We need a three-phase string solar inverter, 50 kW, for farm and warehouse roofs. Our installers have ten strings on a typical job, 13 A each and up to 1,100 V open circuit, spread over as many as five roof faces that get the sun at different times. It feeds a 400 V, 50/60 Hz grid that can sag by 10%. Plan on 20,000 a year.

It hangs outdoors on a wall, often near the sea: IP66, C5 corrosion class, -30 to 60 °C, full power up to 45 °C. Keep it within 870 wide, 750 high and 380 mm deep with everything that sticks out, and under 70 kg, because two fitters carry it and lift it onto the wall. The mounting must hold four times its weight. At full power it may lose 1.2 kW at most. We want Type II surge protection on both sides. A fitter must be able to cut off all the strings by hand at the unit, under load, however slowly he does it. He also has to connect the grid and data cables, and change a fan, without opening the sealed electronics. Strings come on standard 4 mm PV plugs. The grid cable has five cores of 25 to 50 mm² with M8 lugs and is 28 to 44 mm thick outside. Data needs three M25 glands and a socket for a radio dongle. Wall anchors are M10 and the site's earth lugs M6.

We're an ordinary power electronics maker: board assembly, winding, potting, sheet metal, welding, machining and coating in house or nearby, and suppliers for castings, forgings, extrusions, mouldings, rubber, sintered parts, springs and printed prototypes.

The designer's answer:

**1. Currents, volts and weight**

- Grid: 50,000 / (√3 × 400) = 72 A, or 80 A with the grid 10% low. I size for 84 A.
- Strings: five roof faces need five trackers. Two strings of 13 A each make 26 A a tracker, at up to 1,100 V.
- Hanging: 4 × 62 kg × 9.81 = 2,430 N.

A 50 Hz transformer for 50 kW would outweigh the whole 70 kg allowance, so there is none. The array then has no isolation from the grid. Insulation and leakage are measured, and each phase has two relays in series.

**2. From five roofs to one grid**

Five boost stages lift the trackers to a common DC link, split in the middle. Three three-level legs make the phases. A two-level leg would switch the whole link voltage at each step and need larger output chokes. At 1,100 V each half of the link sees 550 V, so capacitors of 600 V fit only while neither half strays more than 50 V from that. The balancing, running and at rest, has still to be worked out. Five bought modules do the switching: two boost, three bridge.

**3. Keeping the choke heat out of the sealed room**

I estimate 620 W in the modules, 300 W in the chokes and 90 W elsewhere, plus up to 76 W in the fans. With the chokes inside, the front and sides (about 0.87 m²) would have to shed their 300 W. At 8 W/m²K that is a rise of 43 K, and the capacitors would sit in air near 90 °C. So a back plate divides the machine: dry electronics in front, a wet air duct behind. The chokes are potted in two finned aluminium shells that hang in the duct.

The modules sit on a heat sink whose face closes a window in the back plate. It has 70 fins of 240 × 106 mm: 70 × 2 × 0.240 × 0.106 = 3.56 m². Still air at 5 W/m²K would need 620 / (5 × 20) = 6.2 m² for a 20 K rise, on a wider fin pitch. At 12 mm the same face holds 38 fins, which would have to be 340 mm deep; the 380 mm limit leaves 200 behind the back plate. So there are fans: three of 92 mm under the sink and boost chokes, one under the output chokes. A fifth stirs the inner air. The fins are 1.2 thick with 5.2 between them, 20 times as deep as the gap. That is skiving, not extrusion.

**4. Breaking 1,100 V with a slow hand**

The knob does not move the contacts directly. It winds a spring from 0.44 to 1.2 N m. At 72° it lifts a pawl, and the contacts fly over by themselves.

One ten-pole switch would be simpler. Each pole has four rubbing faces at 4.3 N and about 15.5 mm radius. Dry, at a friction of 0.5, ten poles drag with 40 × 4.3 × 0.5 × 0.0155 = 1.3 N m, more than the spring gives. Six poles drag with 0.8 N m. So there are two isolators, of six and four poles.

Each pole opens two gaps, each with nine steel splitters of 0.5 mm. A tracker has four gaps, hence 40 short arcs of about 30 V, or 1,200 V, plus the free arc length.

If a contact welds, the knob drives the rotors directly from 81° on. If the weld holds even then, the knob springs back and does not rest at OFF.

**5. A housing that stays tight**

A die-cast tub of 734 × 550 mm has 0.40 m² of projected area. At 50 MPa it needs about 20 MN of locking force. I weld the housing from 5052 sheet instead: a 1.9 mm wall, with floor, back plate and front rim of 3.04 mm. Blind pressed-in nuts take the outside screws, so those threads do not open into the dry room.

The drawn cover has eight dimples that land on the rim. They leave 2.8 mm for a 4 mm foam gasket, a squeeze of 30% however hard the screws are turned.

**6. Boards with room for cables behind them**

The power board stands on the modules' posts and on standoffs of the same height. The surge, output and control boards stand 40 mm further forward. That leaves 54 mm between them and the back plate, where the choke leads come through and are tied down.

**7. Connecting without opening the cover**

Terminals behind the cover would put the fitter next to the charged link. Grid and data cables therefore end in two boxes under the floor.

- Grid box: five M8 studs at 33 mm pitch on copper bars of 20 × 3.04 mm, 84 / 60.8 = 1.4 A/mm². A lever with a 30° swing draws the box up over its seal, and two screws lock it. The gland is M63, for 28 to 44 mm cable.
- Data box: a fork slides over rails on box and base, and a pin locks it.
- Fans: the four outer ones sit on one tray with one plug. Four screws free it.

**8. Hanging and carrying**

Cast side plates have hooks that drop over four tongues of a 4.76 mm steel wall bracket. With the mass at mid-depth, 142 mm in front of the tongues, four times the weight pulls each upper tongue off the wall with 2,430 × 142 / 285 / 2 = 605 N. At the root, 22 × 4.76 mm, that gives 605 × 15.6 / 83 = 114 MPa. A quarter of the load, hanging on each tongue, adds 608 × 15.6 / 384 = 25 MPa; S235 yields at 235. That is with both sides sharing the pull. Should the seats' tolerances leave it to one side, its upper tongue would see 2 × 114 + 25 = 253 MPa and yield, so those tolerances have to be worked out before release. M12 threads in side plates and feet take lifting eyes or handles.

**Making it at 20,000 a year**

- Sheet parts: blanked in dies, and folded where they need it. The housing wall is punched strip, wrapped at its corners. The cover is drawn. The rim's nut holes are drilled after welding, so shrinkage cannot shift them.
- Feet, side plates, choke shells, isolator housings: die cast, with draft and ribs.
- Boxes, bases, lever, knobs, rotors: injection moulded in flame-retardant grades where current is near.
- Isolator decks: pressed polyester compound, which stands the arc.
- Cams, latch wheels, pawls: sintered.
- Bought: modules, capacitors, relays, sensors, varistors, fans, connectors, glands, vent, fasteners.

**Assembly**

1. Press in nuts and standoffs, weld the housing, drill the rim and fit its nuts, coat.
2. Bolt on the feet. Pot the chokes. Fit sink and shells with their gaskets, and tie down the choke leads.
3. Fit string connectors, string board, both cable bases and the isolators.
4. Screw down the power board with its modules through access holes, then the raised boards, bars and wiring.
5. Fit side plates, shroud and fan tray, then air guide, light board and cover.
6. Fit both cable boxes. Test tightness and insulation.

**Check against the brief**

The model that follows still lacks the change called for below to the inner fan, which holds up its release.

| Target | Verdict |
|---|---|
| 870 × 750 × 380 mm | Met: 789 × 682 × 341 on the wall, over knobs, earth screws, the grid gland once turned outward, cover screws and bracket |
| Under 70 kg | Met on paper: about 62 kg |
| 50 kW, 400 V, 50/60 Hz, grid 10% low | Sized for 84 A; to be tested at both frequencies |
| Ten strings, five roof faces | Met: 20 connectors, five trackers |
| 1.2 kW loss | Estimated 1.0 kW, or 1.1 kW with the fans at full speed; to be tested |
| Full power at 45 °C; -30 to 60 °C | To be tested |
| IP66, C5 | To be tested |
| Type II surge | Varistors of 20 kA, two of 670 V in series in each DC path; to be tested |
| Four times the weight | Bracket tongues at 139 MPa by calculation if both sides share the pull, which isn't shown yet; they, the rest of the bracket, cast hooks, their bolts and the back plate to be proof loaded |
| Strings cut under load | Estimated at 1,320 V of arc or more, against 1,100 V; to be tested |
| Cables and fans without opening the electronics | Met for the cables and the four outer fans; missed for the inner fan, which sits behind the cover. It must go, and its wiring with it: the 90 W inside then warm the unstirred air, at about 5.5 W/m²K, by 90 / (5.5 × 0.87) = 19 K on average, and a heat run at 45 °C has to show that the boards bear it |
| Cable, lug, gland and anchor sizes | Met by size: 4 mm string connectors, M8 studs, M63 gland for 28 to 44 mm, three M25 glands and a dongle socket, 11 mm slots for M10, M6 earth screws; bending five cores of 50 mm² inside the grid box, 70 mm high, is to be tested |
| 20,000 a year | Processes chosen for it; not costed |

Weak spots, of which I accept the gland's; tests decide the others:

- The arc voltage adds up to an estimated 1,320 to 1,600 V. Seven splitters of 0.76 mm in each gap would leave the low end at 1,080 V, below the 1,100 V. Nine give 4 × 10 × 30 = 1,200 V before the free length counts. At the wider spacing of seven, the outer two would stand over the open contact and split nothing, so all nine are thinner and sit closer, 1.2 mm apart. The breaking test decides, and the open gap's insulation has to be tested too. The decks' ribs between the splitters are down to 0.8 mm, which needs a moulding trial.
- The grid gland is longer than the room under its box. It travels pointing inward and is turned round on the wall.
- The tray's notch past the fan socket is 26 × 18 mm, wider than the other slots. A finger fits through, so the two fans beside it have wire guards on their outlets, with 8 mm between the rings, which cost a little air. The notch still needs a finger-probe test.

design.py (build123d, millimetres) builds the pieces and their assembly, and ends with product, the parts list, where each made piece names the folder of its shop programs. Its other words: bodies: what moves as one, the first standing still; joins: how the copies of a body hold; joints: a tree, each at 0 in the pose drawn; after: joints that move first; holds_by: the pair that keeps a setting, or hand, or load; stops: copies that meet at the end of a range; followers: pushed along until they touch; springs: their two ends; order: each copy with the way it comes from, and how far; show: about six seconds of the product at work; stands: false if it is held, hung or bolted down; mounted: what a wall, door or bench holds; comes_out: pulls right out; window: a spring in windows of both bodies; yearly: how many are made in a year; spec: the ratings, loads, sizes and flows of such a product; drives: what moves each axis; tools: tool points with their payload; harnesses: wires and cables with their ends, holds and runs, cut to length. Part 1 of 6:

FILE: design.py
import math
from functools import cache

from build123d import *


# Pieces that lie parallel to the cover are drawn as seen from the front, with their z toward the viewer.
FRONT, REAR, UP, DOWN, LEFT, RIGHT = (0, -1, 0), (0, 1, 0), (0, 0, 1), (0, 0, -1), (-1, 0, 0), (1, 0, 0)
SIDES = (-1, 1)
ADD, CUT, KEEP = Mode.ADD, Mode.SUBTRACT, Mode.INTERSECT


def grid(xs, ys):
    return [(x, y) for y in ys for x in xs]


def row(middle, pitch, count):
    return [middle + pitch * (k - (count - 1) / 2) for k in range(count)]


def corners(width, height, middle=(0, 0)):
    return grid(row(middle[0], width, 2), row(middle[1], height, 2))


def shifted(spots, by, sign=1):
    return [(x + sign * by[0], y + sign * by[1]) for x, y in spots]


def turned(x, y, angle):
    c, s = math.cos(math.radians(angle)), math.sin(math.radians(angle))
    return x * c - y * s, x * s + y * c


# ---- Stock and fastenings
THIN, SHEET, PLATE = 1.52, 1.9, 3.04
DRAFT, CORE_DRAFT, LEAST_DRAFT = 1, 1.5, 0.5
LEAN = math.tan(math.radians(LEAST_DRAFT))
PLASTIC, CAST, RIB = 2.5, 3, 2  # walls, and the tips of ribs
SHARP = math.sin(math.radians(15))
ROOT_R, TIGHT_R = 0.8, 0.5  # inside corners of mouldings and castings; the smaller where another piece comes near
CLEAR = {3: 3.4, 4: 4.5, 5: 5.5, 6: 6.6}
PITCH = {3: 0.5, 4: 0.7, 5: 0.8, 6: 1, 8: 1.25}
TAP_DRILL, DRILL_POINT = {3: 2.5, 4: 3.3, 5: 4.2, 6: 5, 12: 10.2}, math.tan(math.radians(31))
CLINCH = {4: (5.4, 7.9, 2), 5: (6.4, 8.7, 2), 6: (8.7, 11, 4)}  # hole, body, height
CLINCH_SHANK, KNURL, BLIND_NUT_H, BLIND_NUT_DEPTH = 0.9, 0.08, 10, 8.5
STUD_HEADS = {6: (9.4, 1.3), 8: (12.5, 1.8)}  # of self-clinching studs
STANDOFF_D, STANDOFF_H, STANDOFF_DEPTH = 7.1, 17, 10
PILLAR_AF, PILLAR_STUD, SHORT_PILLAR, LONG_PILLAR, LIGHT_PILLAR = 7, 8, 40, 70, 100
INSERT_D, INSERT_L = 5, 8
GROOVE_W, GROOVE_DEPTH, GASKET_W, GASKET_T = 4.6, 2.4, 3, 3  # the gasket is squeezed by a fifth
TIE_BRIDGE, TIE_SLOT = 8, (6, 2.5)  # two slots for a cable tie
BAND_H, BAND_T, BAND_LIP, BAND_GAP = 6, 1, (0.9, 1.9), 1.5  # lip seals of the two boxes

# ---- Cover
MID_Z = 381
COVER_W, COVER_H, COVER_R, COVER_DEPTH, COVER_EDGE = 740, 556, 28, 18, 5.7
COVER_SCREWS = [spot for spot in grid(row(0, 345, 3), row(0, 253.5, 3)) if spot != (0, 0)]
DIMPLE_D, DIMPLE_DEPTH, DIMPLE_R, DIMPLE_HOLE = 18, 2.8, 2, 6.5  # the screws float by 0.75
COVER_GASKET_T, COVER_GASKET_W, COVER_GASKET_INSET = 4, 7.5, 3
BADGE_Z, BADGE_W, BADGE_H, BADGE_T, BADGE_SEAT = 241.5, 100, 22, 0.76, 1
LIGHT_Z, LIGHT_SIZE, LIGHT_R, LIGHT_LINE, LIGHT_BRIDGE, LIGHT_BRIDGE_Z = 516.5, 35, 7, 4.5, 3, 4.5
LENS_SIZE, LENS_T, LIGHT_GUIDE_H = 50, 2, 12
POST_D, POST_PILOT = 6, 2.3  # bosses for 2.9 tapping screws

# ---- Housing
HOUSING_W, HOUSING_H, HOUSING_R, BACK_Y = 734, 550, 25, 180
RIM_Y, RIM_W, RIM_GUSSET, RIM_LUG = SHEET + DIMPLE_DEPTH, 16, 34, 24
WALL_Y, INNER_Y = RIM_Y + PLATE, BACK_Y - PLATE
WALL_X, FLOOR_Z = HOUSING_W / 2, MID_Z - HOUSING_H / 2
FLOOR_W, FLOOR_TOP = 676, FLOOR_Z + PLATE
EARTH_PAD_AT, EARTH_PAD, EARTH_PITCH = (135, 165), (60, 20, 12), 32  # y, z on the right wall
EARTH_STUDS = [(109, 150), (-338, 602), (298, 140)]
BOND_STUD_AT, COVER_STUD_AT = (290, 34), (270, 180)  # x, y on the floor and x, z on the cover: the ends of the cover's earth lead
EARTH_STUD_L, COVER_STUD_L, COVER_STUD_FLANGE = 18, 10, (12, 2)
COVER_TAB, COVER_TAB_KNEE = (6.3, 0.8, 10), Pos(0, 8) * Rot(30, 0, 0)  # the blade's width, thickness and length, and where it is bent up
BREATHER_AT = (292, 140)

# ---- Feet: x from the outer face inward, y from the front leg, z from the sole
FOOT_X, FOOT_Y, FOOT_W, FOOT_L = 369, 32, 28, 243
FOOT_PAD_X, FOOT_PAD_W, FOOT_PAD_L, FLANGE_T = 20, 53, 148, 5
FOOT_SHOULDER, FOOT_NECK, FOOT_NOSE, FOOT_EDGE = 88, 97, (13, 20), 3
FOOT_OUTLINE = [(0, 0, 4), (33, 0, 4), (38, 26, 12), (223, 26, 4), (225, 0, 4), (FOOT_L, 0, 4), (FOOT_L, 65, 12),
                (165, FOOT_NECK, 30), (FOOT_PAD_L, FOOT_NECK, 2), (FOOT_PAD_L, FLOOR_TOP + 2, 4), (0, FLOOR_TOP + 2, 4)]  # the flat seat takes its top off
FOOT_WINDOW = [(42, 38, 16), (224, 38, 9), (224, 58, 12), (172, 79, 60), (42, 79, 16)]
FOOT_RIBS_Y, FOOT_RIB_Z, FOOT_GUSSET = (18, 48, 88, 130, 190), 57, 17
FOOT_BOSS_AT = (FOOT_RIBS_Y[2], 89)
FOOT_RELIEF = (12.6, 14)  # diameter and depth of the cored recess behind the thread
LIFT_BOSS_D, LIFT_THREAD, LIFT_CORE = 17.5, 12, 10
FOOT_BOLTS = grid([42], row(74, 52, 3))

# ---- Side plates: x from the outer face inward, y from the back plate, z from the middle of the grip
SIDE_X, SIDE_Z, SIDE_W, SIDE_L, SIDE_HALF, SIDE_FLANGE, SIDE_FLANGE_L = 369, 442, 15, 150, 166, 34, 252
HOOK_Y, HOOK_GAP, HOOK_DEPTH, HOOK_SEATS, BRACKET_T = 130, 6, 22, (143, -142), 4.76
# The weight draws the upper hooks off the wall and leans the lower ones toward it: each bears on that side of its tongue.
HOOK_MOUTHS = [(y, seat - HOOK_DEPTH) for y, seat in zip((HOOK_Y + BRACKET_T - HOOK_GAP / 2, HOOK_Y + HOOK_GAP / 2), HOOK_SEATS)]
HOOK_FLARE = (2, 4)  # lead-in to each side of a mouth, and its half height
SIDE_OUTLINE = [(0, -SIDE_HALF), (7, -SIDE_HALF, 2), (9, -157, 2), (84, -157, 2), (88, -SIDE_HALF, 2), (SIDE_L, -SIDE_HALF, 4), (SIDE_L, -124, 5),
                (72, -110, 12), (70, 0), (72, 108, 12), (HOOK_Y, 120), (SIDE_L, 120, 4), (SIDE_L, SIDE_HALF, 5), (88, SIDE_HALF, 2), (84, 157, 2),
                (9, 157, 2), (7, SIDE_HALF, 2), (0, SIDE_HALF)]
SIDE_WINDOWS, SIDE_WINDOW, SIDE_COLLAR = grid([39], row(0, 249, 2)), (54, 9), 10
GRIP_Y, GRIP_W, GRIP_L, GRIP_DEPTH, GRIP_SLOPE = 28, 40, 164, 3.5, 55
VENT_L, VENT_W, VENT_PITCH, VENT_COUNT = 26, 3.4, 6, 21
SIDE_LIFTS = grid([9.5], row(0, 296, 2))
SIDE_BOLTS = grid([25], row(0, 76, 4))
SEAT_POCKET_W, SEAT_POCKETS = 9, [(158.5, 9, 4), (135, 16, 2.5)]  # z, length and depth of the cores beside a lifting thread
HOOK_POCKET = 17
HOOK_LOCK_AT, HOOK_LOCK_SEAT = (143, -133), 14
HOOK_BOSS, HOOK_RAMP = (11, 5), 18  # the boss reaches to the bracket's web; a ramp below it centres the inverter before the hooks engage

# ---- Wall bracket
BRACKET_STEP, BRACKET_HALF, BRACKET_LEG, BRACKET_BAR, BRACKET_LUG, BRACKET_PLAY = 30, 330, 44, 40, 42, 0.7
BRACKET_WEB_X = SIDE_X - SIDE_W - HOOK_BOSS[1] - BRACKET_PLAY
BRACKET_Y = BACK_Y + HOOK_Y
BRACKET_LOCK_AT = (BACK_Y + HOOK_LOCK_AT[0] - BRACKET_Y, HOOK_LOCK_AT[1])
WALL_BOLTS, WALL_SLOT = corners(620, 280), (20, 11)  # for M10

# ---- String connectors: a column for each tracker. A string's plus lead ends in a female coupler, so the males are plus
TRACKERS = 5
PV_X, PV_Y = row(-220, 40, TRACKERS), row(102.5, 35, 4)
PV_FEMALES, PV_MALES = grid(PV_X, PV_Y[:2]), grid(PV_X, PV_Y[2:])
PV_THREAD, PV_INSIDE, PV_PIN, PV_TAIL, PV_BODY, PV_NECK, PV_SHOULDER = 12, 17, 4, 10, 18.8, 13, 23
PV_FLATS, PV_COLLAR = 11, (9, 0.5)  # flats keep a connector from turning in the floor; the stud's collar stands proud of the plastic
PV_BUSH, PV_BUSH_FLANGE = (5.2, 7.5, 2.5), (10, 1)  # the bore takes up the play of all twenty, and the shank is longer than the board is thick
PV_BUSH_Z = FLOOR_Z + PV_INSIDE + PV_COLLAR[1] + PV_BUSH[2]

# ---- AC box: origin on the housing's underside, above the middle of the box
AC_AT = (175, 104)
AC_BOX_W, AC_BOX_D, AC_BOX_R, AC_BOX_TOP, AC_BOX_BOTTOM = 193, 145, 6, -28, -77
BASE_T, AC_SKIRT, AC_BAND_Z, AC_LEDGE, AC_LEDGE_Z = 4, -42, -40, 0.8, -14
SEAT_X, SEAT_Y, SEAT_PLAY, SEAT_DEPTH, SEAT_LEAD = row(0, 57, 4), row(0, 118, 2), 0.1, 4, (0.6, 1.5)  # ribs that seat and centre the box's rim
AC_BASE_W, AC_BASE_D, BASE_R = AC_BOX_W - 2 * (PLASTIC + BAND_GAP), AC_BOX_D - 2 * (PLASTIC + BAND_GAP), AC_BOX_R - PLASTIC - BAND_GAP
BASE_GROOVE_INSET, BASE_GROOVE_DEPTH, BASE_GROOVE_R, BASE_GASKET_T = 1.2, 1.6, 4, 2
AC_EARS, AC_EAR_W = grid(row(0, 200, 2), [-78]), 12
AC_BASE_SCREWS = AC_EARS + corners(166, 116)
POLE_PITCH = 33
POLES = row(0, POLE_PITCH, 5)  # PE, N, L1, L2, L3
BAR_W, LINK_W, BAR_Y, BAR_STUD, BAR_STUD_L, BAR_BOLT, BAR_END, BAR_PLAY = 20, 16, 5, 48, 25, 40, 10, 0.3
BAR_TOE, TOE_W, TOE_HOLE, TOE_PILOT, TOE_BOSS, NUT_POST = 62, 11, 3.9, 2.8, (8, 9), (12, 2.2)
TOE_SCREWS = grid(POLES, [BAR_Y - BAR_TOE])
SLEEVE_H, BARRIER_Y, BARRIER_L, BARRIER_H = 14, -37, 44, 28  # the barriers end with the lugs' barrels, and leave the rest of the box to the cores
AC_GLAND_Y, AC_GLAND_D, AC_GLAND_AF, AC_GLAND_H, AC_GLAND_THREAD, AC_GLAND_NUT = 30, 63, 68, 52, 15, (75, 8)  # gland M63 x 1.5
PIVOT_Z, PIVOT_D, PIVOT_DEPTH, CATCH_R, CATCH_D = -50, 6, 8, 30, 6
PIVOT_POST, PIVOT_CORE = (10.5, 10), (7, 6.8)  # a hollow post on the box's wall takes each pivot pin
LEVER_X, LEVER_T, LEVER_R, LEVER_FRONT, LEVER_SWING = 101.5, 3, 5, -88, 30
LEVER_ARM = [(LEVER_FRONT, 7), (-40, 6, 4), (-26, -8, 4), (26, -8, 3), (26, 0, 2), (13, 0, 2), (13, 22, 2),
             (8, 28), (8, 32), (13, 35, 1), (13, 40, 2), (-12, 40, 6), (-26, 25, 6), (LEVER_FRONT, 25)]
LEVER_PLATE = [(-92, 24), (92, 24), (85, 44, 3), (-85, 44, 3)]
SCOOP_SECTION = [(0, 10), (4.5, 17, 6), (4.5, 27, 3), (LEVER_T, 30, 3), (LEVER_T, 46), (0, 46)]  # the lever's grip: depth and height
SCOOP_END, SCOOP_DRAFT = [(57, 6), (67, 25, 6), (54, 50)], 10
LEVER_PIP, LEVER_PIPS = (7, 1.5), grid(row(0, 144, 2), [19])
LEVER_SCREWS, LEVER_HOLES = grid(row(0, 143, 2), [38]), grid(row(0, 163, 2), [37])
EYE_AT, EYE, EYE_BORE = (-24, 36.5), (11, 9, 9), 5
LEVER_STOP_D, RIVET_D, BACKING, BACKING_X = 8, 2.5, (26, 10, 0.76), 80
LEVER_STOP_AT = turned(23, LEVER_STOP_D / 2, LEVER_SWING)

# ---- Comms box: origin on the housing's underside, above the middle of the box
COMMS_AT = (-35, 77.5)
COMMS_W, COMMS_D, COMMS_R, COMMS_EDGE, COMMS_TOP, COMMS_BOTTOM = 126, 96, 6, 4.5, -11, -63
RAIL_W, RAIL_L, RAIL_T, RAIL_RAMP, SPIGOT_Z, COMMS_BAND_Z = 140, 80, 3, 5, -22, -20
SPIGOT_W, SPIGOT_D, SPIGOT_R = COMMS_W - 2 * (PLASTIC + BAND_GAP), COMMS_D - 2 * (PLASTIC + BAND_GAP), COMMS_R - PLASTIC - BAND_GAP
COMMS_BASE_SCREWS, COMMS_POSTS, COMMS_POST_Z = corners(92, 66), corners(68, 66), -14
COMMS_DUCT_AT, COMMS_DUCT_D, COMMS_DUCT_BORE, COMMS_DUCT_H, COMMS_CABLE = (34, 0), 24, 20, 6, 4.6
LOCK_W, LOCK_FRONT, LOCK_TOP, LOCK_BOTTOM, LOCK_T, LOCK_ARM, LOCK_PLAY, LOCK_GUSSET = 158, -64.5, -9, -32, 3, 2, 0.3, 20
LOCK_Z, LOCK_LIP, LOCK_LIPS = COMMS_TOP + LOCK_PLAY / 2, 11, list(zip(row(0, 13.5, 6), 3 * SIDES))
LOCK_PIN_Z, LOCK_PIN_D, LOCK_PIN_L, LOCK_PIN_HEAD = -23, 5, 13, (11, 7, 1.5)
PIN_RING, PIN_RING_Z, PIN_GROOVE, PIN_FLUTE = (3, 1), -10, (3.2, 1.4), (7, 1.4)  # an O-ring holds the pin in its hole
COMMS_PEG_AT, COMMS_PEG = (54, -39), (4, 5)
GLANDS, DONGLE_AT, GLAND_D = [(-34, -23), (-34, 23), (29, 23)], (29, -23), 25
GLAND_HOLES, GLAND_PLAY, GLAND_THREAD, GLAND_AF, GLAND_H, GLAND_NUT_H = GLANDS + [DONGLE_AT], 0.3, 10, 30, 35, 6
BOX_DROP, LOCK_TRAVEL = 40, 100

# ---- Isolators: z from the inside of the left wall along the shaft, y up
SWITCH_Y, SWITCH_Z, SWITCH_POLES, SWITCH_TURN = 82, (313, 190), (6, 4), 90
KNOB_Z, KNOB_D, KNOB_DISC, KNOB_H = -14, 39, 2.5, 25
KNOB_OUTLINE = [(-22, -7, 3), (18, -7, 8), (32, 0, 3.2), (18, 7, 8), (-22, 7, 3)]
KNOB_SOCKET, KNOB_BOSS, KNOB_SCREW_Z, KNOB_SCREW, KNOB_GROOVE = 16, 10.5, -13, (3, 4), (4.2, 3.2)
KNOB_INSERT, KNOB_INSERT_Y = (4, 4), -6.8
BUSH_D, BUSH_L, COLLAR_D, COLLAR_H, BUSH_NUT = 14, 13.5, 19, 6, (17, 4.5)
BUSH_ROOT, BUSH_FLATS, BUSH_TURNED, BUSH_THREAD, BUSH_PITCH, BUSH_LEAD = 15.2, 13.2, 12, 7.5, 1, 0.8  # M14 x 1
SWITCH_SIZE, SWITCH_R, MECHANISM_H, LID_T = 64, 5, 25, 3
SHAFT_D, SHAFT_PLAY, SQUARE, SHAFT_SEAL_Z, SHAFT_GROOVE = 8, 0.1, 5.5, -6, (5.5, 2)
SLIP_SQUARE, PRESS_SQUARE, SHAFT_END_D, SHAFT_COLLAR = SQUARE - SHAFT_PLAY, SQUARE + 0.04, 7.2, (10, 1)
SHAFT_GROOVES = {"set screw": (KNOB_Z + KNOB_SCREW_Z, KNOB_GROOVE), "O-ring": (SHAFT_SEAL_Z, SHAFT_GROOVE)}
SWITCH_WALL, CAM_Z, DISC_T, END_PLAY, SLIDE_PLAY = 2, 3.6, 3.2, 0.2, 0.3
WHEEL_Z, STACK_Z = MECHANISM_H - END_PLAY - DISC_T, MECHANISM_H + LID_T
CAM_H, ARBOR_D = WHEEL_Z - END_PLAY - CAM_Z, 17.5
NOTCH_R, RIM_R, LOBE_R, RAMP_R, EAR_R = 13, 16, 16.5, 10, 20
DOG_ANGLE, DOG_W, DOG_L, CAM_EAR, FORCING_ANGLE = 135, 5, 3, 44, 111
STOP_H, STOP_X, BUFFER_D, BUFFER_Z, BUFFERS, WHEEL_EAR_R = 8, -2.5, 8, 4, grid([-7.5], row(0, 53, 2)), 29
BUFFER_AT = Vector(BUFFERS[1])
WHEEL_EAR = 2 * (DOG_ANGLE - math.degrees(math.atan2(BUFFER_AT.Y, BUFFER_AT.X) + math.asin(BUFFER_D / 2 / BUFFER_AT.length)))
DRIVE_R, DRIVE_WIRE, DRIVE_COILS, DRIVE_PITCH, DRIVE_PRELOAD = 10.5, 2.1, 5, 2.4, 42  # 0.44 N m at rest, 1.2 N m when the pawl lets go, at 72 degrees
DRIVE_KNEE = (DOG_W + DRIVE_WIRE) / 2
PAWL_L, PAWL_W, PAWL_TAIL, PAWL_TOE, PAWL_PIN, PAWL_H = 16, 4, 10, 5, 4, MECHANISM_H - CAST - END_PLAY
PAWL_Y, PAWL_HUB_R, PAWL_PIN_SEAT = NOTCH_R + PAWL_W / 2, 4.5, PAWL_PIN - 0.03
RAMP_TO_PIN = Vector(PAWL_L, PAWL_Y - LOBE_R + RAMP_R)
PAWL_LIFT = math.degrees(math.asin((RAMP_R + PAWL_W / 2) / RAMP_TO_PIN.length) - math.atan(RAMP_TO_PIN.Y / RAMP_TO_PIN.X))
PAWL_PINS, SPRING_X, SPRING_Y = grid([PAWL_L], row(0, 2 * PAWL_Y, 2)), PAWL_L + PAWL_TAIL, PAWL_TOE / 2 - NOTCH_R
SPRING_D, SPRING_WIRE, SPRING_FREE, SPRING_COILS = 6.3, 0.8, 24, 10
SPRING_L = PAWL_Y + turned(PAWL_TAIL, -PAWL_W / 2, -PAWL_LIFT)[1] - PAWL_TOE / 2 - SPRING_Y
TIE_SPOTS, TIE_LENGTHS, TIE_THREAD, TIE_BOSS = [(0, -27), (0, 27)], (90, 65), 12, 8
DECK_H, DECK_WEB, ARC_ROOM, JOURNAL_D, CAP_H = 12, 2, 38, 12, 7
POLE_SHAFT, POLE_PLAY, TIE_SLEEVE = 6, 0.05, (5.5, 0.7)  # bright square bar; a tube's diameter and wall
SHAFT_LENGTHS, SLEEVE_LENGTHS = ([poles * DECK_H + more for poles in SWITCH_POLES] for more in (STACK_Z - WHEEL_Z - 2 * END_PLAY, CAP_H - 2 * END_PLAY))
CONTACT_T, CONTACT_W, CONTACT_X, FINGER_Y, FINGER_TIP, TAB_W, TAB_L = 1.21, 8, 25, 7, 13, 9.5, 12  # tabs 9.5 x 1.2
FIN_Z, TAB_FIN = (DECK_H - CONTACT_T - RIB) / 2, (72, 28)  # a fin on each deck stands between the tabs of plus and minus
CONTACT_ANGLE = -22.5  # of the leaves at ON
LEAF_T, LEAF_R, LEAF_RING, LEAD_IN = 0.5, 18, 22.4, 0.2
LEAF_SET, LEAF_KNEE, LEAF_BEND_R = 3, 11.5, 2  # each arm is bent toward the rotor's web by this angle, so far from the middle
WING_X, WING_W, WING_L, WING_R, WING_ANGLE = 15, 4, 1.6, 1, 30
ROTOR_D, ROTOR_WEB, ROTOR_PLAY, HUB_D, SCREEN_H = 25.4, 0.9, 0.15, 13.6, 4
ROTOR_SLEEVE, ROTOR_KEY = (10.4, 5), (18, 3, 2.5)  # diameter and length; length, width and height
ROTOR_BOTTOM, ROTOR_TOP = row(CONTACT_T / 2, DECK_H - DECK_WEB - 2 * ROTOR_PLAY, 2)  # each rotor is located in its own chamber
LEAF_RIVETS, LEAF_RIVET_D, LEAF_GRIP = grid([0], row(0, 18.1, 2)), 1.4, ROTOR_WEB + 2 * LEAF_T
SPLITTER, SPLITTER_NOTCH, SPLITTER_R, SPLITTER_SEAT = (7, 10.4, 0.5), (2.6, 4.8), 19.5, 0.7
CHUTE_ANGLE, SPLITTER_PITCH, SPLITTER_COUNT = -64.5, 4.9, 9  # a tracker's four breaks make 40 arcs of 30 V, and 40 of free length
SPLITTER_ANGLES = [angle + half for half in (0, 180) for angle in row(CHUTE_ANGLE, SPLITTER_PITCH, SPLITTER_COUNT)]
EXHAUST, EXHAUST_ANGLE = (2, 3), CHUTE_ANGLE + SPLITTER_PITCH / 2
PANEL_SEAL, SHAFT_SEAL = (16, 2), (5, 1.5)  # O-rings

# ---- Heat sink and power modules
SINK_AT, SINK_W, SINK_H, SINK_T, SINK_THREAD = (-56, 350), 448, 240, 14, 9
FIN_T, FIN_PITCH, FIN_H, FIN_COUNT = 1.2, 6.4, 106, 70
SINK_WINDOW, SINK_SEAL, SINK_SCREWS = (380, 136), (408, 184, 12), grid(row(0, 94, 5), row(0, 160, 2))
MODULE, MODULE_HOLES, MODULE_EAR, MODULE_LID, MODULE_POSTS = (62, 122, 17), corners(50, 110), 6, 13, corners(54, 86)  # module 17
MODULE_X = row(0, 76, 5)  # two boost modules, three bridge legs
MODULE_SCREWS = [(x + u, v) for x in MODULE_X for u, v in MODULE_HOLES]

# ---- Chokes
SHELL_FLANGE, SHELL_SEAL, SHELL_SCREW, SHELL_R, SHELL_FIN, SHELL_FIN_H, SHELL_FIN_PITCH = 17, 4, 11, 10, 3.2, 28, 12
CROWN_Z, POTTING_Z = -9, -3  # the resin covers the windings by 6 and the coil links by 3
BOOST_AT, BOOST_ROOM = (-56, 555), (414, 84, 74)
BOOST_PITCH, BOOST_WINDOW, BOOST_TURNS = 82, 58, (0, 0, 180, 180, 180)
BOOST_CHOKES = grid(row(0, BOOST_PITCH, TRACKERS), [0])
BOOST_SCREWS = grid(row(0, 116, 4), row(0, BOOST_ROOM[1] + 2 * SHELL_SCREW, 2))
TOROID, TOROID_BUILD, LEAD_GAP, PAD_T = (62, 32, 50), 7, 5, 1
OUTPUT_AT, OUTPUT_ROOM = (245, 425), (108, 376, 88)
OUTPUT_PITCH, OUTPUT_WINDOW = 122, (84, 72)
OUTPUT_CHOKES = grid([0], row(0, OUTPUT_PITCH, 3))
OUTPUT_SCREWS = grid(row(0, OUTPUT_ROOM[0] + 2 * SHELL_SCREW, 2), row(0, 112, 4))
CORE_BUILD, CORE_STRIP, CORE_WINDOW, CORE_R, CORE_STUB = 22, 50, 30, 3, 8
BLOCK_L, BLOCK_COUNT, CORE_GAP, STRAP_T, STRAP_W = 17, 3, 0.8, 0.3, 16
LEG_X, LEG_L = row(0, CORE_WINDOW + CORE_BUILD, 2), BLOCK_COUNT * (BLOCK_L + CORE_GAP) + CORE_GAP
FORMER, FORMER_R, FORMER_T, COIL_BUILD, COIL_L = (26.6, 54.2), 3, 1.5, 10.5, 58
CHOKE_Z = CROWN_Z - COIL_BUILD - FORMER[1] / 2
END_PLATE_W, END_PLATE_T, END_PLATE_TOP, CORE_PLAY = 94, 2, 33, 1.2
COIL_LINK, COIL_END = (68, 10), 24
TRACKER_R, PHASE_R = 2.8, 3.9  # of the chokes' leads

# ---- Air duct
SHROUD_W, SHROUD_D, SHROUD_Z, SHROUD_TOP = 640, 124, 156, 642
SHROUD_TABS, SHROUD_TAB, SHROUD_SCREW_X = (186, 252, 624), (24, 28), 335
GRILLE_SLOT, GRILLE_PITCH, GRILLE_COUNT = (7, 44), (11, 50), (54, 2)
DUCT_X, DUCT_Z, DUCT_H, DUCT_D, DUCT_FOOT = (-284, 171), 345, 270, 120, 18
TRAY_Z, TRAY_D, TRAY_LIP, TRAY_EDGE, TRAY_PLAY, TRAY_SCREWS = 160, 110, 28, 16, 0.6, grid(row(0, 70, 2), [17])
TRAY_TONGUE, TONGUE_SLIT = (90, 60), 3  # a tongue in each side of the shroud, which the screws spring in against the tray with 60 MPa
FAN_Y, FAN_X = 241, (*row(SINK_AT[0], 146, 3), OUTPUT_AT[0])
OUTER_FAN, INNER_FAN = (92, 38, 82.5), (80, 25, 71.5)  # frame, depth, holes
TRAY_TIES = grid([x + 58 for x in FAN_X[:3]], [-46])
FAN_SOCKET_AT, FAN_SOCKET_THREAD, FAN_COUPLING, FAN_SOCKET_L, FAN_PLUG = (168, 130), 20, 17, 17, (21, 52, 10)  # plug M17: diameter, out of and into the socket
FAN_SOCKET_AF = 24
GROMMET_AT, GROMMET = (FAN_SOCKET_AT[0], 38), (7.7, 12, 16, 14, 2)  # bore, hole, rim, bead, lip
FAN_PILOT, FAN_BLADES, FAN_STRUT = 3.8, 7, 4
GUARD_RINGS, GUARD_SLOT, GUARD_SPOKE = (23, 32, 41), 6, 5
WIRE_RINGS, GUARD_WIRE, GUARD_EYE = (24, 34, 44), 2, 9  # of the wire guards on the two fans beside the tray's notch
STIRRER_AT, STIRRER_Y, STIRRER_TILT, STIRRER_FOOT = (35, 172), 113, 25, 24
STIRRER_HOLES = grid(row(0, 50, 2), [-15])
STIRRER_SCREWS = shifted([turned(x, y, STIRRER_TILT) for x, y in STIRRER_HOLES], STIRRER_AT)

# ---- Boards: middle (x, z), size, and places of holes and large parts from the middle
THICK_BOARD, THIN_BOARD, BOARD_HOLE, SMALL_HOLE, ACCESS_HOLE = 2, 1.6, 4.3, 3.2, 11
LOW_Y = BACK_Y - STANDOFF_H
HIGH_Y = LOW_Y - SHORT_PILLAR
TERMINAL = (12, 12, 12)
LINK_FILM, FILTER_FILM, INPUT_FILM, CAN = (57.5, 35, 50), (35, 57.5, 50), (32, 18, 33), (35, 60)
RELAY, PHASE_SENSOR, STRING_SENSOR, VARISTOR = (40, 45, 43), (30, 20, 24), (14, 20, 12), (34, 10, 38)
FLYBACK, MAINS_MODULE = (35, 35, 26), (52.4, 27.2, 24)
POWER_AT, POWER_SIZE = SINK_AT, (396, 272)
POWER_HOLES, GUIDE_HOLES = grid((-20, 56), row(0, 256, 2)), corners(380, 256)
BOOST_MODULES, BRIDGE_MODULES = grid(MODULE_X[:2], [0]), grid(MODULE_X[2:], [0])
CANS, LINK_FILMS = grid(row(0, 38, 10), [-92]), grid(MODULE_X, [86])
POWER_TERMINAL_Y = 122
BOOST_TERMINALS, BRIDGE_TERMINALS = grid(row(-118, 24, TRACKERS), [POWER_TERMINAL_Y]), grid(MODULE_X[2:], [POWER_TERMINAL_Y])
POWER_MINUS = (-44, POWER_TERMINAL_Y)
DC_SURGE_AT, DC_SURGE_SIZE, DC_SURGE_HOLES = (-198, 568), (250, 116), [*corners(234, 96), (9, -52)]
DC_TERMINAL_Y, INPUT_PITCH = -46, 38
INPUT_X = row(-10, INPUT_PITCH, TRACKERS)
CHOKE_TERMINALS, INPUT_FILMS, BOOST_SENSORS = grid(INPUT_X, [DC_TERMINAL_Y]), grid(INPUT_X, [12]), shifted(grid(INPUT_X, [0]), (-3, -20))
DC_VARISTORS, EARTH_VARISTOR = grid([*INPUT_X, INPUT_X[-1] + INPUT_PITCH], [32]), (-116, 8)  # the last lies crosswise, in the common leg to earth
SURGE_MINUS = (POWER_AT[0] + POWER_MINUS[0] - DC_SURGE_AT[0], DC_TERMINAL_Y)
MINUS_SPAN = DC_SURGE_AT[1] + DC_TERMINAL_Y - POWER_AT[1] - POWER_TERMINAL_Y
RELAY_AT, RELAY_SIZE, RELAY_HOLES = (244, 474), (172, 284), grid(row(0, 156, 2), (-102, 16, 134))
PHASE_X = row(0, 47, 3)
RELAYS, FILTER_FILMS, PHASE_SENSORS, FILTER_TERMINALS = grid(PHASE_X, (-72, -20)), grid(PHASE_X, [44]), grid(PHASE_X, [94]), grid(PHASE_X, [126])
LINK_X, LINK_Z = [AC_AT[0] + x for x in POLES[2:]], (FLOOR_Z - BASE_T + BAR_BOLT, 345)
GRID_TERMINALS = shifted(grid(LINK_X, LINK_Z[1:]), RELAY_AT, -1)
AC_SURGE_AT, AC_SURGE_SIZE, AC_SURGE_HOLES, AC_VARISTORS = (313, 214), (54, 120), corners(38, 104), grid([0], row(0, 22, 4))
CONTROL_AT, CONTROL_SIZE, CONTROL_HOLES = (56, 566), (176, 108), corners(160, 92)
SUPPLY_AT, SUPPLY_SIZE, FLYBACK_AT = (-306, 438), (88, 132), (0, -14)
SUPPLY_HOLES = [(-21, -58), *corners(72, 116)[1:]]  # the first stands clear of the rim's lug, for the driver
RECOVERY_AT, RECOVERY_SIZE, RECOVERY_HOLES, MAINS_MODULE_AT = (-56, 167), (84, 84), corners(72, 72), (-1, -24)
STRING_AT, STRING_SIZE, STRING_Z = (-208, 102.5), (214, 130), PV_BUSH_Z - THICK_BOARD  # lies level: x, y
PLUS_PINS, MINUS_PINS = shifted(PV_MALES, STRING_AT, -1), shifted(PV_FEMALES, STRING_AT, -1)
STRING_SENSORS = shifted(PLUS_PINS, (17, 0))
COMMS_SIZE, LIGHT_BOARD_AT, LIGHT_BOARD_SIZE = (102, 76), (-4, 557), (54, 126)
LIGHT_PILLARS, CONTROL_SCREWS = (shifted(CONTROL_HOLES[column::2], CONTROL_AT) for column in (0, 1))
LIGHT_HOLES = shifted(LIGHT_PILLARS, LIGHT_BOARD_AT, -1)
GUIDE_Y, GUIDE_T, GUIDE_SKIRT, GUIDE_SKIRT_L = LOW_Y - THICK_BOARD - LONG_PILLAR, 1, 36, 190
GUIDE_TIES = {"Comms": grid([20], row(0, -126, 3)), "Upper isolator in": grid([-116], (-30, -105)), "Leakage": [(180, -10)]}
HOLDER_Z, HOLDER_SLEEVE, HOLDER_H, HOLDER_TAB, HOLDER_HOLES = 216, (98, 22), 50, 22, grid(row(0, 104, 2), [-13])
RING_BUILD, RING_H = 11, 22
FERRITE, FERRITE_X, FERRITE_SLEEVE, SHELF, SHELF_TAB, SHELF_TONGUE = (36, 23, 15), row(0, 40, 2), (21.6, 18), (84, 42), 42, (8, 28)
SHELF_HOLES = [(x, SHELF_TAB - 7) for x, _ in SUPPLY_HOLES[2:]]
LOW_TONGUE_AT, LOW_TONGUE_L, TONGUE_TIP = (FERRITE_X[0], -12), 11, 5

# ---- Cable lugs, tie rails and tie mounts
LUGS = {(6, 5): (10, 15, 6, 3.6, 1), (6, 6): (11, 16, 6, 3.6, 1),  # DIN 46234 by section and screw: eye, length, barrel, bore, thickness
        (16, 5): (11, 20, 10, 5.8, 1.2), (16, 6): (11, 20, 10, 5.8, 1.2)}
TIE_RAIL, TIE_RAIL_HOLES, LANE = (88, 12, 2), grid(row(0, 76, 2), [0]), 10
LANES = row(0, LANE, 6)
UPRIGHT_RAILS = grid(row(-12, BOOST_PITCH, 3), BOOST_AT[1:])  # between the windows of the boost chokes
LEVEL_RAILS = grid(OUTPUT_AT[:1], row(OUTPUT_AT[1], OUTPUT_PITCH, 2))  # between those of the output chokes
TIE_MOUNT, TIE_MOUNT_FLOOR, TIE_MOUNTS, TIE_MOUNT_TURNS = (16, 22, 9.5), 2, [(-317, 345), (210, 160), (66, 138)], (0, 90, 90)

# ---- Solder pins of the large parts: for each contact the pins' diameter and their places from the part's middle
PIN_L, PIN_PLAY = 3.5, 0.3
TERMINAL_PINS = {"1": (1.4, [spot for spot in grid(row(0, 4.5, 3), row(0, 4.5, 3)) if spot != (0, 0)])}
CAN_PINS = {"1": (1.7, [(0, 5)]), "2": (1.7, [(0, -5)])}
LINK_FILM_PINS = {"1": (1.2, [(-26.25, 10.15)]), "2": (1.2, [(-26.25, -10.15), (26.25, 10.15)]), "3": (1.2, [(26.25, -10.15)])}
FILTER_FILM_PINS = {"1": (1.2, [(0, 26.25)]), "2": (1.2, [(0, -26.25)])}
INPUT_FILM_PINS = {"1": (1, [(-13.75, 0)]), "2": (1, [(13.75, 0)])}
VARISTOR_PINS = {"1": (1.5, [(-10, 0)]), "2": (1.5, [(10, 0)])}
CROSSED_VARISTOR_PINS = {pin: (diameter, [spot[::-1] for spot in spots]) for pin, (diameter, spots) in VARISTOR_PINS.items()}
RELAY_PINS = {"11": (3, grid(row(-4, 6, 3), [12])), "14": (3, grid(row(-4, 6, 3), [-12])), "A1": (1, [(17, 4)]), "A2": (1, [(17, -4)])}
SIGNAL_PINS = dict(zip("345", row(0, -2.54, 3)))  # of a current sensor: supply, ground, output
PHASE_SENSOR_PINS = {"1": (2.2, grid(row(-6, 5, 3), [6])), "2": (2.2, grid(row(-6, 5, 3), [-6])), **{pin: (0.6, [(13, y)]) for pin, y in SIGNAL_PINS.items()}}
STRING_SENSOR_PINS = {"1": (2, [(-3.5, 7)]), "2": (2, [(-3.5, -7)]), **{pin: (0.6, [(5, y)]) for pin, y in SIGNAL_PINS.items()}}
FLYBACK_PINS = {str(pin): (0.9, [spot]) for pin, spot in enumerate(grid(row(0, 5.08, 7), [12.7]) + grid(row(0, -5.08, 7), [-12.7]), 1) if pin not in (2, 4, 5)}
MAINS_MODULE_PINS = {str(pin): (1, [spot]) for pin, spot in enumerate(grid([22.5], row(0, 20.8, 2)) + grid([-22.5], row(6.4, 8, 2)), 1)}  # N, L, minus, plus
TAB_PINS = {"Power tab": {"1": (1.2, grid([0], row(0, 3.8, 3)))}, "Feed tab": {"1": (0.8, grid([0], row(0, 5.08, 2)))}}
MODULE_PIN, MODULE_PIN_PITCH, GATE_X, GATE_Y, SWITCH_X, SWITCH_PIN_Y = 1.1, 3.5, 9, row(-6, -26, 4), row(0, 13, 3), 55
GATE_PINS = [{f"{pin}{k + 1}": [(GATE_X, y + side * 2)] for pin, side in zip("EG", SIDES)} for k, y in enumerate(GATE_Y)]
RAIL_PINS = {rail: grid(row(24, MODULE_PIN_PITCH, 2), row(y, MODULE_PIN_PITCH, 3)) for rail, y in zip("PMN", row(0, -30, 3))}
THERMISTOR_PINS = {"T1": [(-28, -4)], "T2": [(-28, -8)]}
BOOST_PINS = {pin: (MODULE_PIN, spots) for group in (*GATE_PINS[:3], THERMISTOR_PINS, {rail: RAIL_PINS[rail] for rail in "PN"},
              {f"S{k + 1}": grid([x], row(SWITCH_PIN_Y, MODULE_PIN_PITCH, 2)) for k, x in enumerate(SWITCH_X)}) for pin, spots in group.items()}
BRIDGE_PINS = {pin: (MODULE_PIN, spots) for group in (*GATE_PINS, THERMISTOR_PINS, RAIL_PINS,
               {"S": grid(row(0, MODULE_PIN_PITCH, 6), [SWITCH_PIN_Y])}) for pin, spots in group.items()}

# ---- Sockets and tabs
PHASES = ("L1", "L2", "L3")
BOOST_GATES, BRIDGE_GATES = [f"BOOST{k + 1}" for k in range(TRACKERS)], [f"{phase}_T{k + 1}" for phase in PHASES for k in range(len(GATE_Y))]
SELECT = [f"SELECT{k}" for k in range(4)]  # address of the multiplexers
PV_VOLTS, PV_AMPS = ([f"{kind}_PV{k + 1}" for k in range(TRACKERS)] for kind in "VI")
INNER_VOLTS, GRID_VOLTS, GRID_AMPS = ([f"{kind}_{phase}" for phase in PHASES] for kind in ("U", "V", "I"))  # U before the relays, V behind them
FAN_NETS = [["+24V", "GND", "PWM_OUT" if k < len(FAN_X) else "PWM_IN", f"TACH{k + 1}"] for k in range(len(FAN_X) + 1)]
LINKS = {  # cable: its plug, the net on each pin, and its sockets as board: (reference, place, turn)
    "Power ribbon": ("IDC 34", ["GND", *BOOST_GATES, "GND", *BRIDGE_GATES, "GND", *SELECT, "FANS_OUT", "FANS_IN", "TACH", "GND", "TEMP", "I_STRING", "V_PLUS", "V_MID", "BIAS", "RECOVER"],
                     {"Power board": ("J1", (114, 122), 90), "Control board": ("J1", (2, -46), 90)}),
    "Output ribbon": ("IDC 20", ["+12V", "+12V", "GND", "GND", "RELAY_A", "RELAY_B", "GND", *GRID_AMPS, "LEAK", "LEAK_TEST", "GND", *INNER_VOLTS, *GRID_VOLTS, "BIAS"],
                      {"Output board": ("J1", (-78, 94), 0), "Control board": ("J2", (80, 2), 0)}),
    "Input ribbon": ("IDC 16", ["+5V", "GND", "RISO_TEST", *PV_AMPS, "GND", *PV_VOLTS, "V_MINUS", "BIAS"],
                     {"DC surge board": ("J1", (118, -14), 0), "Control board": ("J3", (-80, -12), 0)}),
    "Control supply": ("JST VH 2", ["+12V", "GND"], {"Power board": ("J2", (32, 124), 0), "Control board": ("J4", (-60, -46), 0)}),
    "Low supply": ("Micro-Fit 2x2", ["+24V", "+12V", "GND", "GND"], {"Power board": ("J4", (-188, 34), 0), "Supply board": ("J2", (36, -44), 0)}),
    "String signals": ("JST XH 8", ["+5V", "GND", *SELECT, "GND", "I_STRING"], {"Power board": ("J5", (-44, -125), 0), "String board": ("J1", (92, -54), 0)}),
    "Comms": ("JST PHD 2x6", ["+5V", "GND", "+5V", "GND", "BUS_TX", "BUS_RX", "BUS_DE", "DONGLE_TX", "DONGLE_RX", "DONGLE_DE", "ALARM", "STOP"],
              {"Control board": ("J5", (-66, 30), 0), "Comms board": ("J1", (10, 0), 90)}),
    "Light": ("JST PH 4", ["+12V", "BLUE", "RED", "GND"], {"Control board": ("J6", (-56, 46), 0), "Light board": ("J1", (12, 0), 0)}),
    "Dongle": ("JST XH 4", ["DONGLE_5V", "DONGLE_GND", "DONGLE_A", "DONGLE_B"], {"Comms board": ("J2", (14, 30), 0)}),
    "Leakage": ("JST XH 4", ["+5V", "GND", "LEAK", "LEAK_TEST"], {"Output board": ("J2", (-79, -84), 90)}),
    "Night supply": ("JST VH 4", ["N", None, None, "L1_FUSED"], {"AC surge board": ("J1", (0, -52), 0), "Recovery board": ("J1", (33, -16), 90)}),
    "Recovery control": ("JST VH 3", ["+12V", "GND", "RECOVER"], {"Power board": ("J8", (34, -125), 0), "Recovery board": ("J2", (33, 17), 90)}),
    "Outer fans": ("Micro-Fit 2x8", sum(FAN_NETS[:-1], []), {"Power board": ("J6", (164, -125), 0)}),
    "Inner fan": ("JST XH 4", FAN_NETS[-1], {"Power board": ("J7", (72, -125), 0)}),
}
POLE_NETS, AC_NETS = [f"PV{k + 1}{pole}" for k in range(TRACKERS) for pole in "+-"], ["N", *PHASES]
INPUT_NETS = [net for k in range(TRACKERS) for net in (f"IN{k + 1}", "DC-")]  # the same poles behind the isolators
TAB_SIZES = {"Power tab": (TAB_W, 15), "Feed tab": (6.3, 11)}  # width and height; every lead at the array's potential has a tab of its own
TABS = {  # net, kind and place
    "String board": [(net, "Power tab", spot) for net, spot in zip(POLE_NETS, [spot for x, _ in PLUS_PINS[:TRACKERS] for spot in ((x + 30, 35), (x + 22, -35))])],
    "DC surge board": [*[(net, "Power tab", (x, 49)) for net, x in zip(INPUT_NETS, row(INPUT_X[2], INPUT_PITCH / 2, 2 * TRACKERS))], ("PE", "Power tab", (-116, -22))],
    "AC surge board": [*[(net, "Power tab", spot) for net, spot in zip(AC_NETS, shifted(AC_VARISTORS, (-22, 0)))], ("PE", "Power tab", (22, 0))],
    "Output board": [("MID", "Power tab", (-77, 36))],
    "Power board": [("MID", "Power tab", (189, 108)), ("FEED", "Feed tab", (-189, 100)), ("DC-", "Feed tab", (-182, 112)), ("LIFT", "Feed tab", (-64, -126))],
    "Supply board": [("FEED", "Feed tab", (37, 41)), ("DC-", "Feed tab", (37, 25))],
    "Recovery board": [("LIFT", "Feed tab", (-36, 18))],
}


# ---- Sketches that many pieces use
def level(z):
    return Plane.XY.offset(z)


def across(x):
    return Plane.YZ.offset(x)


def upright(y):
    """Sketch x and y are the piece's x and z; it faces the front."""
    return Plane.XZ.offset(-y)


def rectangles(width, height, radius=0, spots=((0, 0),), on=Plane.XY):
    with BuildSketch(on) as sketch:
        with Locations(*spots):
            if radius:
                RectangleRounded(width, height, radius)
            else:
                Rectangle(width, height)
    return sketch.sketch


def circles(diameter, spots=((0, 0),), on=Plane.XY):
    with BuildSketch(on) as sketch:
        with Locations(*spots):
            Circle(diameter / 2)
    return sketch.sketch


def slots(length, width, spots=((0, 0),), on=Plane.XY, angle=0):
    with BuildSketch(on) as sketch:
        with Locations(*spots):
            SlotOverall(length, width, rotation=angle)
    return sketch.sketch


def flats(size, sides, on=Plane.XY, angle=0):
    """A regular polygon by its size across flats, with a flat facing the angle."""
    with BuildSketch(on) as sketch:
        RegularPolygon(size / 2, sides, major_radius=False, rotation=angle + 180 / sides)
    return sketch.sketch


def ring(width, height, radius, wall, on=Plane.XY):
    """A rounded frame by its outer sizes."""
    with BuildSketch(on) as sketch:
        RectangleRounded(width, height, radius)
        RectangleRounded(width - 2 * wall, height - 2 * wall, max(radius - wall, 1), mode=CUT)
    return sketch.sketch


def track(path, width, on=Plane.XY):
    """A rounded frame about its middle line: a gasket or its groove."""
    return ring(path[0] + width, path[1] + width, path[2] + width / 2, width, on)


def outline(points, on=Plane.XY):
    """A polygon, anticlockwise, of corners (x, y) or (x, y, radius)."""
    with BuildSketch(on) as sketch:
        Polygon(*[point[:2] for point in points], align=None)
        for point in points:
            if any(point[2:]):
                fillet(sketch.vertices().sort_by_distance((*point[:2], 0))[0], point[2])
    return sketch.sketch


def folded(points, thickness, on=Plane.XY):
    """The section of sheet with square bends of one thickness inside; the metal lies left of the line."""
    ways = [(Vector(b) - Vector(a)).normalized() for a, b in zip(points, points[1:])]
    near, far = [], []
    for k, point in enumerate(points):
        meeting = ways[max(k - 1, 0):k + 1]
        other = Vector(point) + sum((Vector(-way.Y, way.X) for way in meeting), Vector()) * thickness
        radii = [(), ()]
        if len(meeting) == 2:
            radii = [(2 * thickness,), (thickness,)][::1 if meeting[0].cross(meeting[1]).Z > 0 else -1]
        near.append((*point, *radii[0]))
        far.append((other.X, other.Y, *radii[1]))
    return outline(near + far[::-1], on)


def eased(fields, radius, on):
    """Pockets with their corners rounded and their thin tips taken off."""
    with BuildSketch(on) as sketch:
        for field in fields.faces():
            offset(offset(field, -radius, mode=Mode.PRIVATE), radius, mode=ADD)
    return sketch.sketch


def tie_slots(spots, angle=0):
    """A slot on each side of a cable that runs at the angle."""
    return slots(*TIE_SLOT, [spot for side in SIDES for spot in shifted(spots, turned(0, TIE_BRIDGE / 2, angle), side)], angle=angle)


def pin_ends(pins, on=Plane.XY):
    with BuildSketch(on) as sketch:
        for diameter, spots in pins.values():
            with Locations(*spots):
                Circle(diameter / 2)
    return sketch.sketch


def sector(radii, start, arc, on=Plane.XY):
    with BuildSketch(on) as sketch:
        Circle(radii[1])
        Circle(radii[0], mode=CUT)
        Polygon((0, 0), *[turned(2 * radii[1], 0, start + arc * k / 2) for k in range(3)], align=None, mode=KEEP)
    return sketch.sketch


def drafted(sketch, amount, angle=DRAFT):
    """Prisms whose walls lean inward as they leave the sketch; outward if the angle is negative."""
    prisms = []
    for region in sketch.faces():
        neutral = Plane(region.center(), z_dir=region.normal_at() * amount)
        with BuildPart(mode=Mode.PRIVATE) as prism:
            extrude(region, amount)
            draft(prism.faces() - prism.faces().filter_by(neutral), neutral, angle)
        prisms.append(prism.part)
    return prisms


def tapped_holes(d, depth, spots, z=0):
    """Blind threads downward from a level, drilled two pitches deeper."""
    core, floor = TAP_DRILL[d] / 2, -depth - 2 * PITCH[d]
    with BuildPart() as hole:
        revolve(outline([(0, 0), (0, floor - DRILL_POINT * core), (core, floor), (core, -depth), (d / 2, -depth), (d / 2, 0)], Plane.XZ), Axis.Z)
    return [Pos(x, y, z) * hole.part for x, y in spots]


def creases(builder, select=Select.ALL):
    """The edges of the piece so far, or of its last feature, each with the sine of the turn that the surface takes there."""
    chosen = set(builder.edges(select))
    sides = {edge: [] for edge in builder.edges() if edge in chosen}
    for face in builder.faces():
        for edge in face.edges():
            if edge in sides:
                sides[edge].append((face.normal_at(edge @ 0.5), edge % 0.5))
    return [(edge, normal.cross(others[0][0]).dot(along)) for edge, ((normal, along), *others) in sides.items() if others]


def inside_corners(builder, select=Select.ALL):
    return [edge for edge, turn in creases(builder, select) if turn < -SHARP]

def light_lines(play=0, on=Plane.XY):
    """The square status light, broken by the two bridges that carry its middle."""
    with BuildSketch(on) as sketch:
        add(ring(LIGHT_SIZE - 2 * play, LIGHT_SIZE - 2 * play, LIGHT_R - play, LIGHT_LINE - 2 * play))
        with Locations(*[(side * LIGHT_SIZE / 2, side * LIGHT_BRIDGE_Z) for side in SIDES]):
            Rectangle(3 * LIGHT_LINE, LIGHT_BRIDGE + 2 * play, mode=CUT)
    return sketch.sketch


# ---- What is pressed into the back plate (x, z) and the floor (x, y)
SIDE_NUTS = [(side * (SIDE_X - x), SIDE_Z + z) for side in SIDES for x, z in SIDE_BOLTS]
SHELL_NUTS = shifted(BOOST_SCREWS, BOOST_AT) + shifted(OUTPUT_SCREWS, OUTPUT_AT)
SHROUD_NUTS = grid(row(0, 2 * SHROUD_SCREW_X, 2), SHROUD_TABS)
HOLDER_SPOTS = shifted(HOLDER_HOLES, (LINK_X[1], HOLDER_Z))
RAISED_THICK = shifted(DC_SURGE_HOLES, DC_SURGE_AT) + shifted(RELAY_HOLES, RELAY_AT) + shifted(AC_SURGE_HOLES, AC_SURGE_AT)
SHORT_PILLARS = RAISED_THICK + shifted(CONTROL_HOLES, CONTROL_AT) + HOLDER_SPOTS
LONG_PILLARS = shifted(GUIDE_HOLES, POWER_AT)
SHELF_PILLARS = shifted(SUPPLY_HOLES[2:], SUPPLY_AT)
LOW_THIN = shifted(SUPPLY_HOLES[:2], SUPPLY_AT) + shifted(RECOVERY_HOLES, RECOVERY_AT)
RAIL_SCREWS = [spot for rails, holes in ((UPRIGHT_RAILS, [hole[::-1] for hole in TIE_RAIL_HOLES]), (LEVEL_RAILS, TIE_RAIL_HOLES)) for rail in rails for spot in shifted(holes, rail)]
STANDOFFS = SHORT_PILLARS + LONG_PILLARS + shifted(POWER_HOLES, POWER_AT) + SHELF_PILLARS + LOW_THIN + STIRRER_SCREWS + RAIL_SCREWS + TIE_MOUNTS
FOOT_NUTS = [(side * (FOOT_X - x), FOOT_Y + y) for side in SIDES for x, y in FOOT_BOLTS]
AC_NUTS, COMMS_NUTS = shifted(AC_BASE_SCREWS, AC_AT), shifted(COMMS_BASE_SCREWS, COMMS_AT)
SLEEVES, SLEEVE = grid(POLES, [BAR_Y + PLATE / 2]), (BAR_W + 2 * CAST, PLATE + 2 * CAST)


# ---- Cover
def drawn_cover():
    slant = SHEET * math.tan(math.radians(22.5))  # how much wider an emboss is on the inside
    seat, badge = DIMPLE_D / 2 - DIMPLE_DEPTH, [(0, BADGE_Z - MID_Z)]
    hanging = (Align.CENTER, Align.CENTER, Align.MAX)
    with BuildPart() as cover:
        extrude(rectangles(COVER_W, COVER_H, COVER_R), -COVER_DEPTH)
        fillet(cover.edges().group_by(Axis.Z)[-1], COVER_EDGE)
        offset(amount=-SHEET, openings=cover.faces().sort_by(Axis.Z)[0])
        with Locations(*[(x, y, -SHEET) for x, y in COVER_SCREWS]):
            Cone(seat + slant, DIMPLE_D / 2 + slant, DIMPLE_DEPTH, align=hanging)
        fillet(cover.edges(Select.LAST).filter_by(GeomType.CIRCLE).group_by(Axis.Z)[-1], DIMPLE_R)
        with Locations(*COVER_SCREWS):
            Cone(seat, DIMPLE_D / 2, DIMPLE_DEPTH, align=hanging, mode=CUT)
        fillet(cover.edges(Select.LAST).filter_by(GeomType.CIRCLE).group_by(Axis.Z)[-1], DIMPLE_R + SHEET)
        for z, margin, mode in ((-SHEET, 2 + slant, ADD), (0, 2, CUT)):
            floor = margin - BADGE_SEAT
            extrude(rectangles(BADGE_W + 2 * floor, BADGE_H + 2 * floor, 2 + floor, badge, level(z - BADGE_SEAT)), BADGE_SEAT, taper=-45, mode=mode)
    return cover.part


def make_cover():
    with BuildPart() as cover:
        add(drawn_cover())
        with Locations(*COVER_SCREWS):
            Hole(DIMPLE_HOLE / 2)
        extrude(light_lines(on=Plane((0, LIGHT_Z - MID_Z, 0))), -SHEET, mode=CUT)
    return cover.part


def make_cover_gasket():
    inset = COVER_GASKET_INSET
    with BuildPart() as gasket:
        extrude(ring(HOUSING_W - 2 * inset, HOUSING_H - 2 * inset, HOUSING_R - inset, COVER_GASKET_W), -COVER_GASKET_T)
    return gasket.part


def make_badge():
    with BuildPart() as badge:
        extrude(rectangles(BADGE_W, BADGE_H, 2), BADGE_T)
    return badge.part


def make_lens():
    """A square light guide reaches back to the LEDs, which stay in the housing when the cover comes off."""
    line, radius = LIGHT_SIZE - LIGHT_LINE, LIGHT_R - LIGHT_LINE / 2
    with BuildPart() as lens:
        for side, mode in zip(SIDES, (ADD, CUT)):
            extrude(rectangles(line - side * RIB, line - side * RIB, radius - side * RIB / 2, on=level(-LENS_T)), -LIGHT_GUIDE_H, taper=-side * LEAST_DRAFT, mode=mode)
        extrude(rectangles(LENS_SIZE, LENS_SIZE, 5), -LENS_T)
        fillet(inside_corners(lens), TIGHT_R)
        extrude(light_lines(play=0.15), SHEET)
    return lens.part
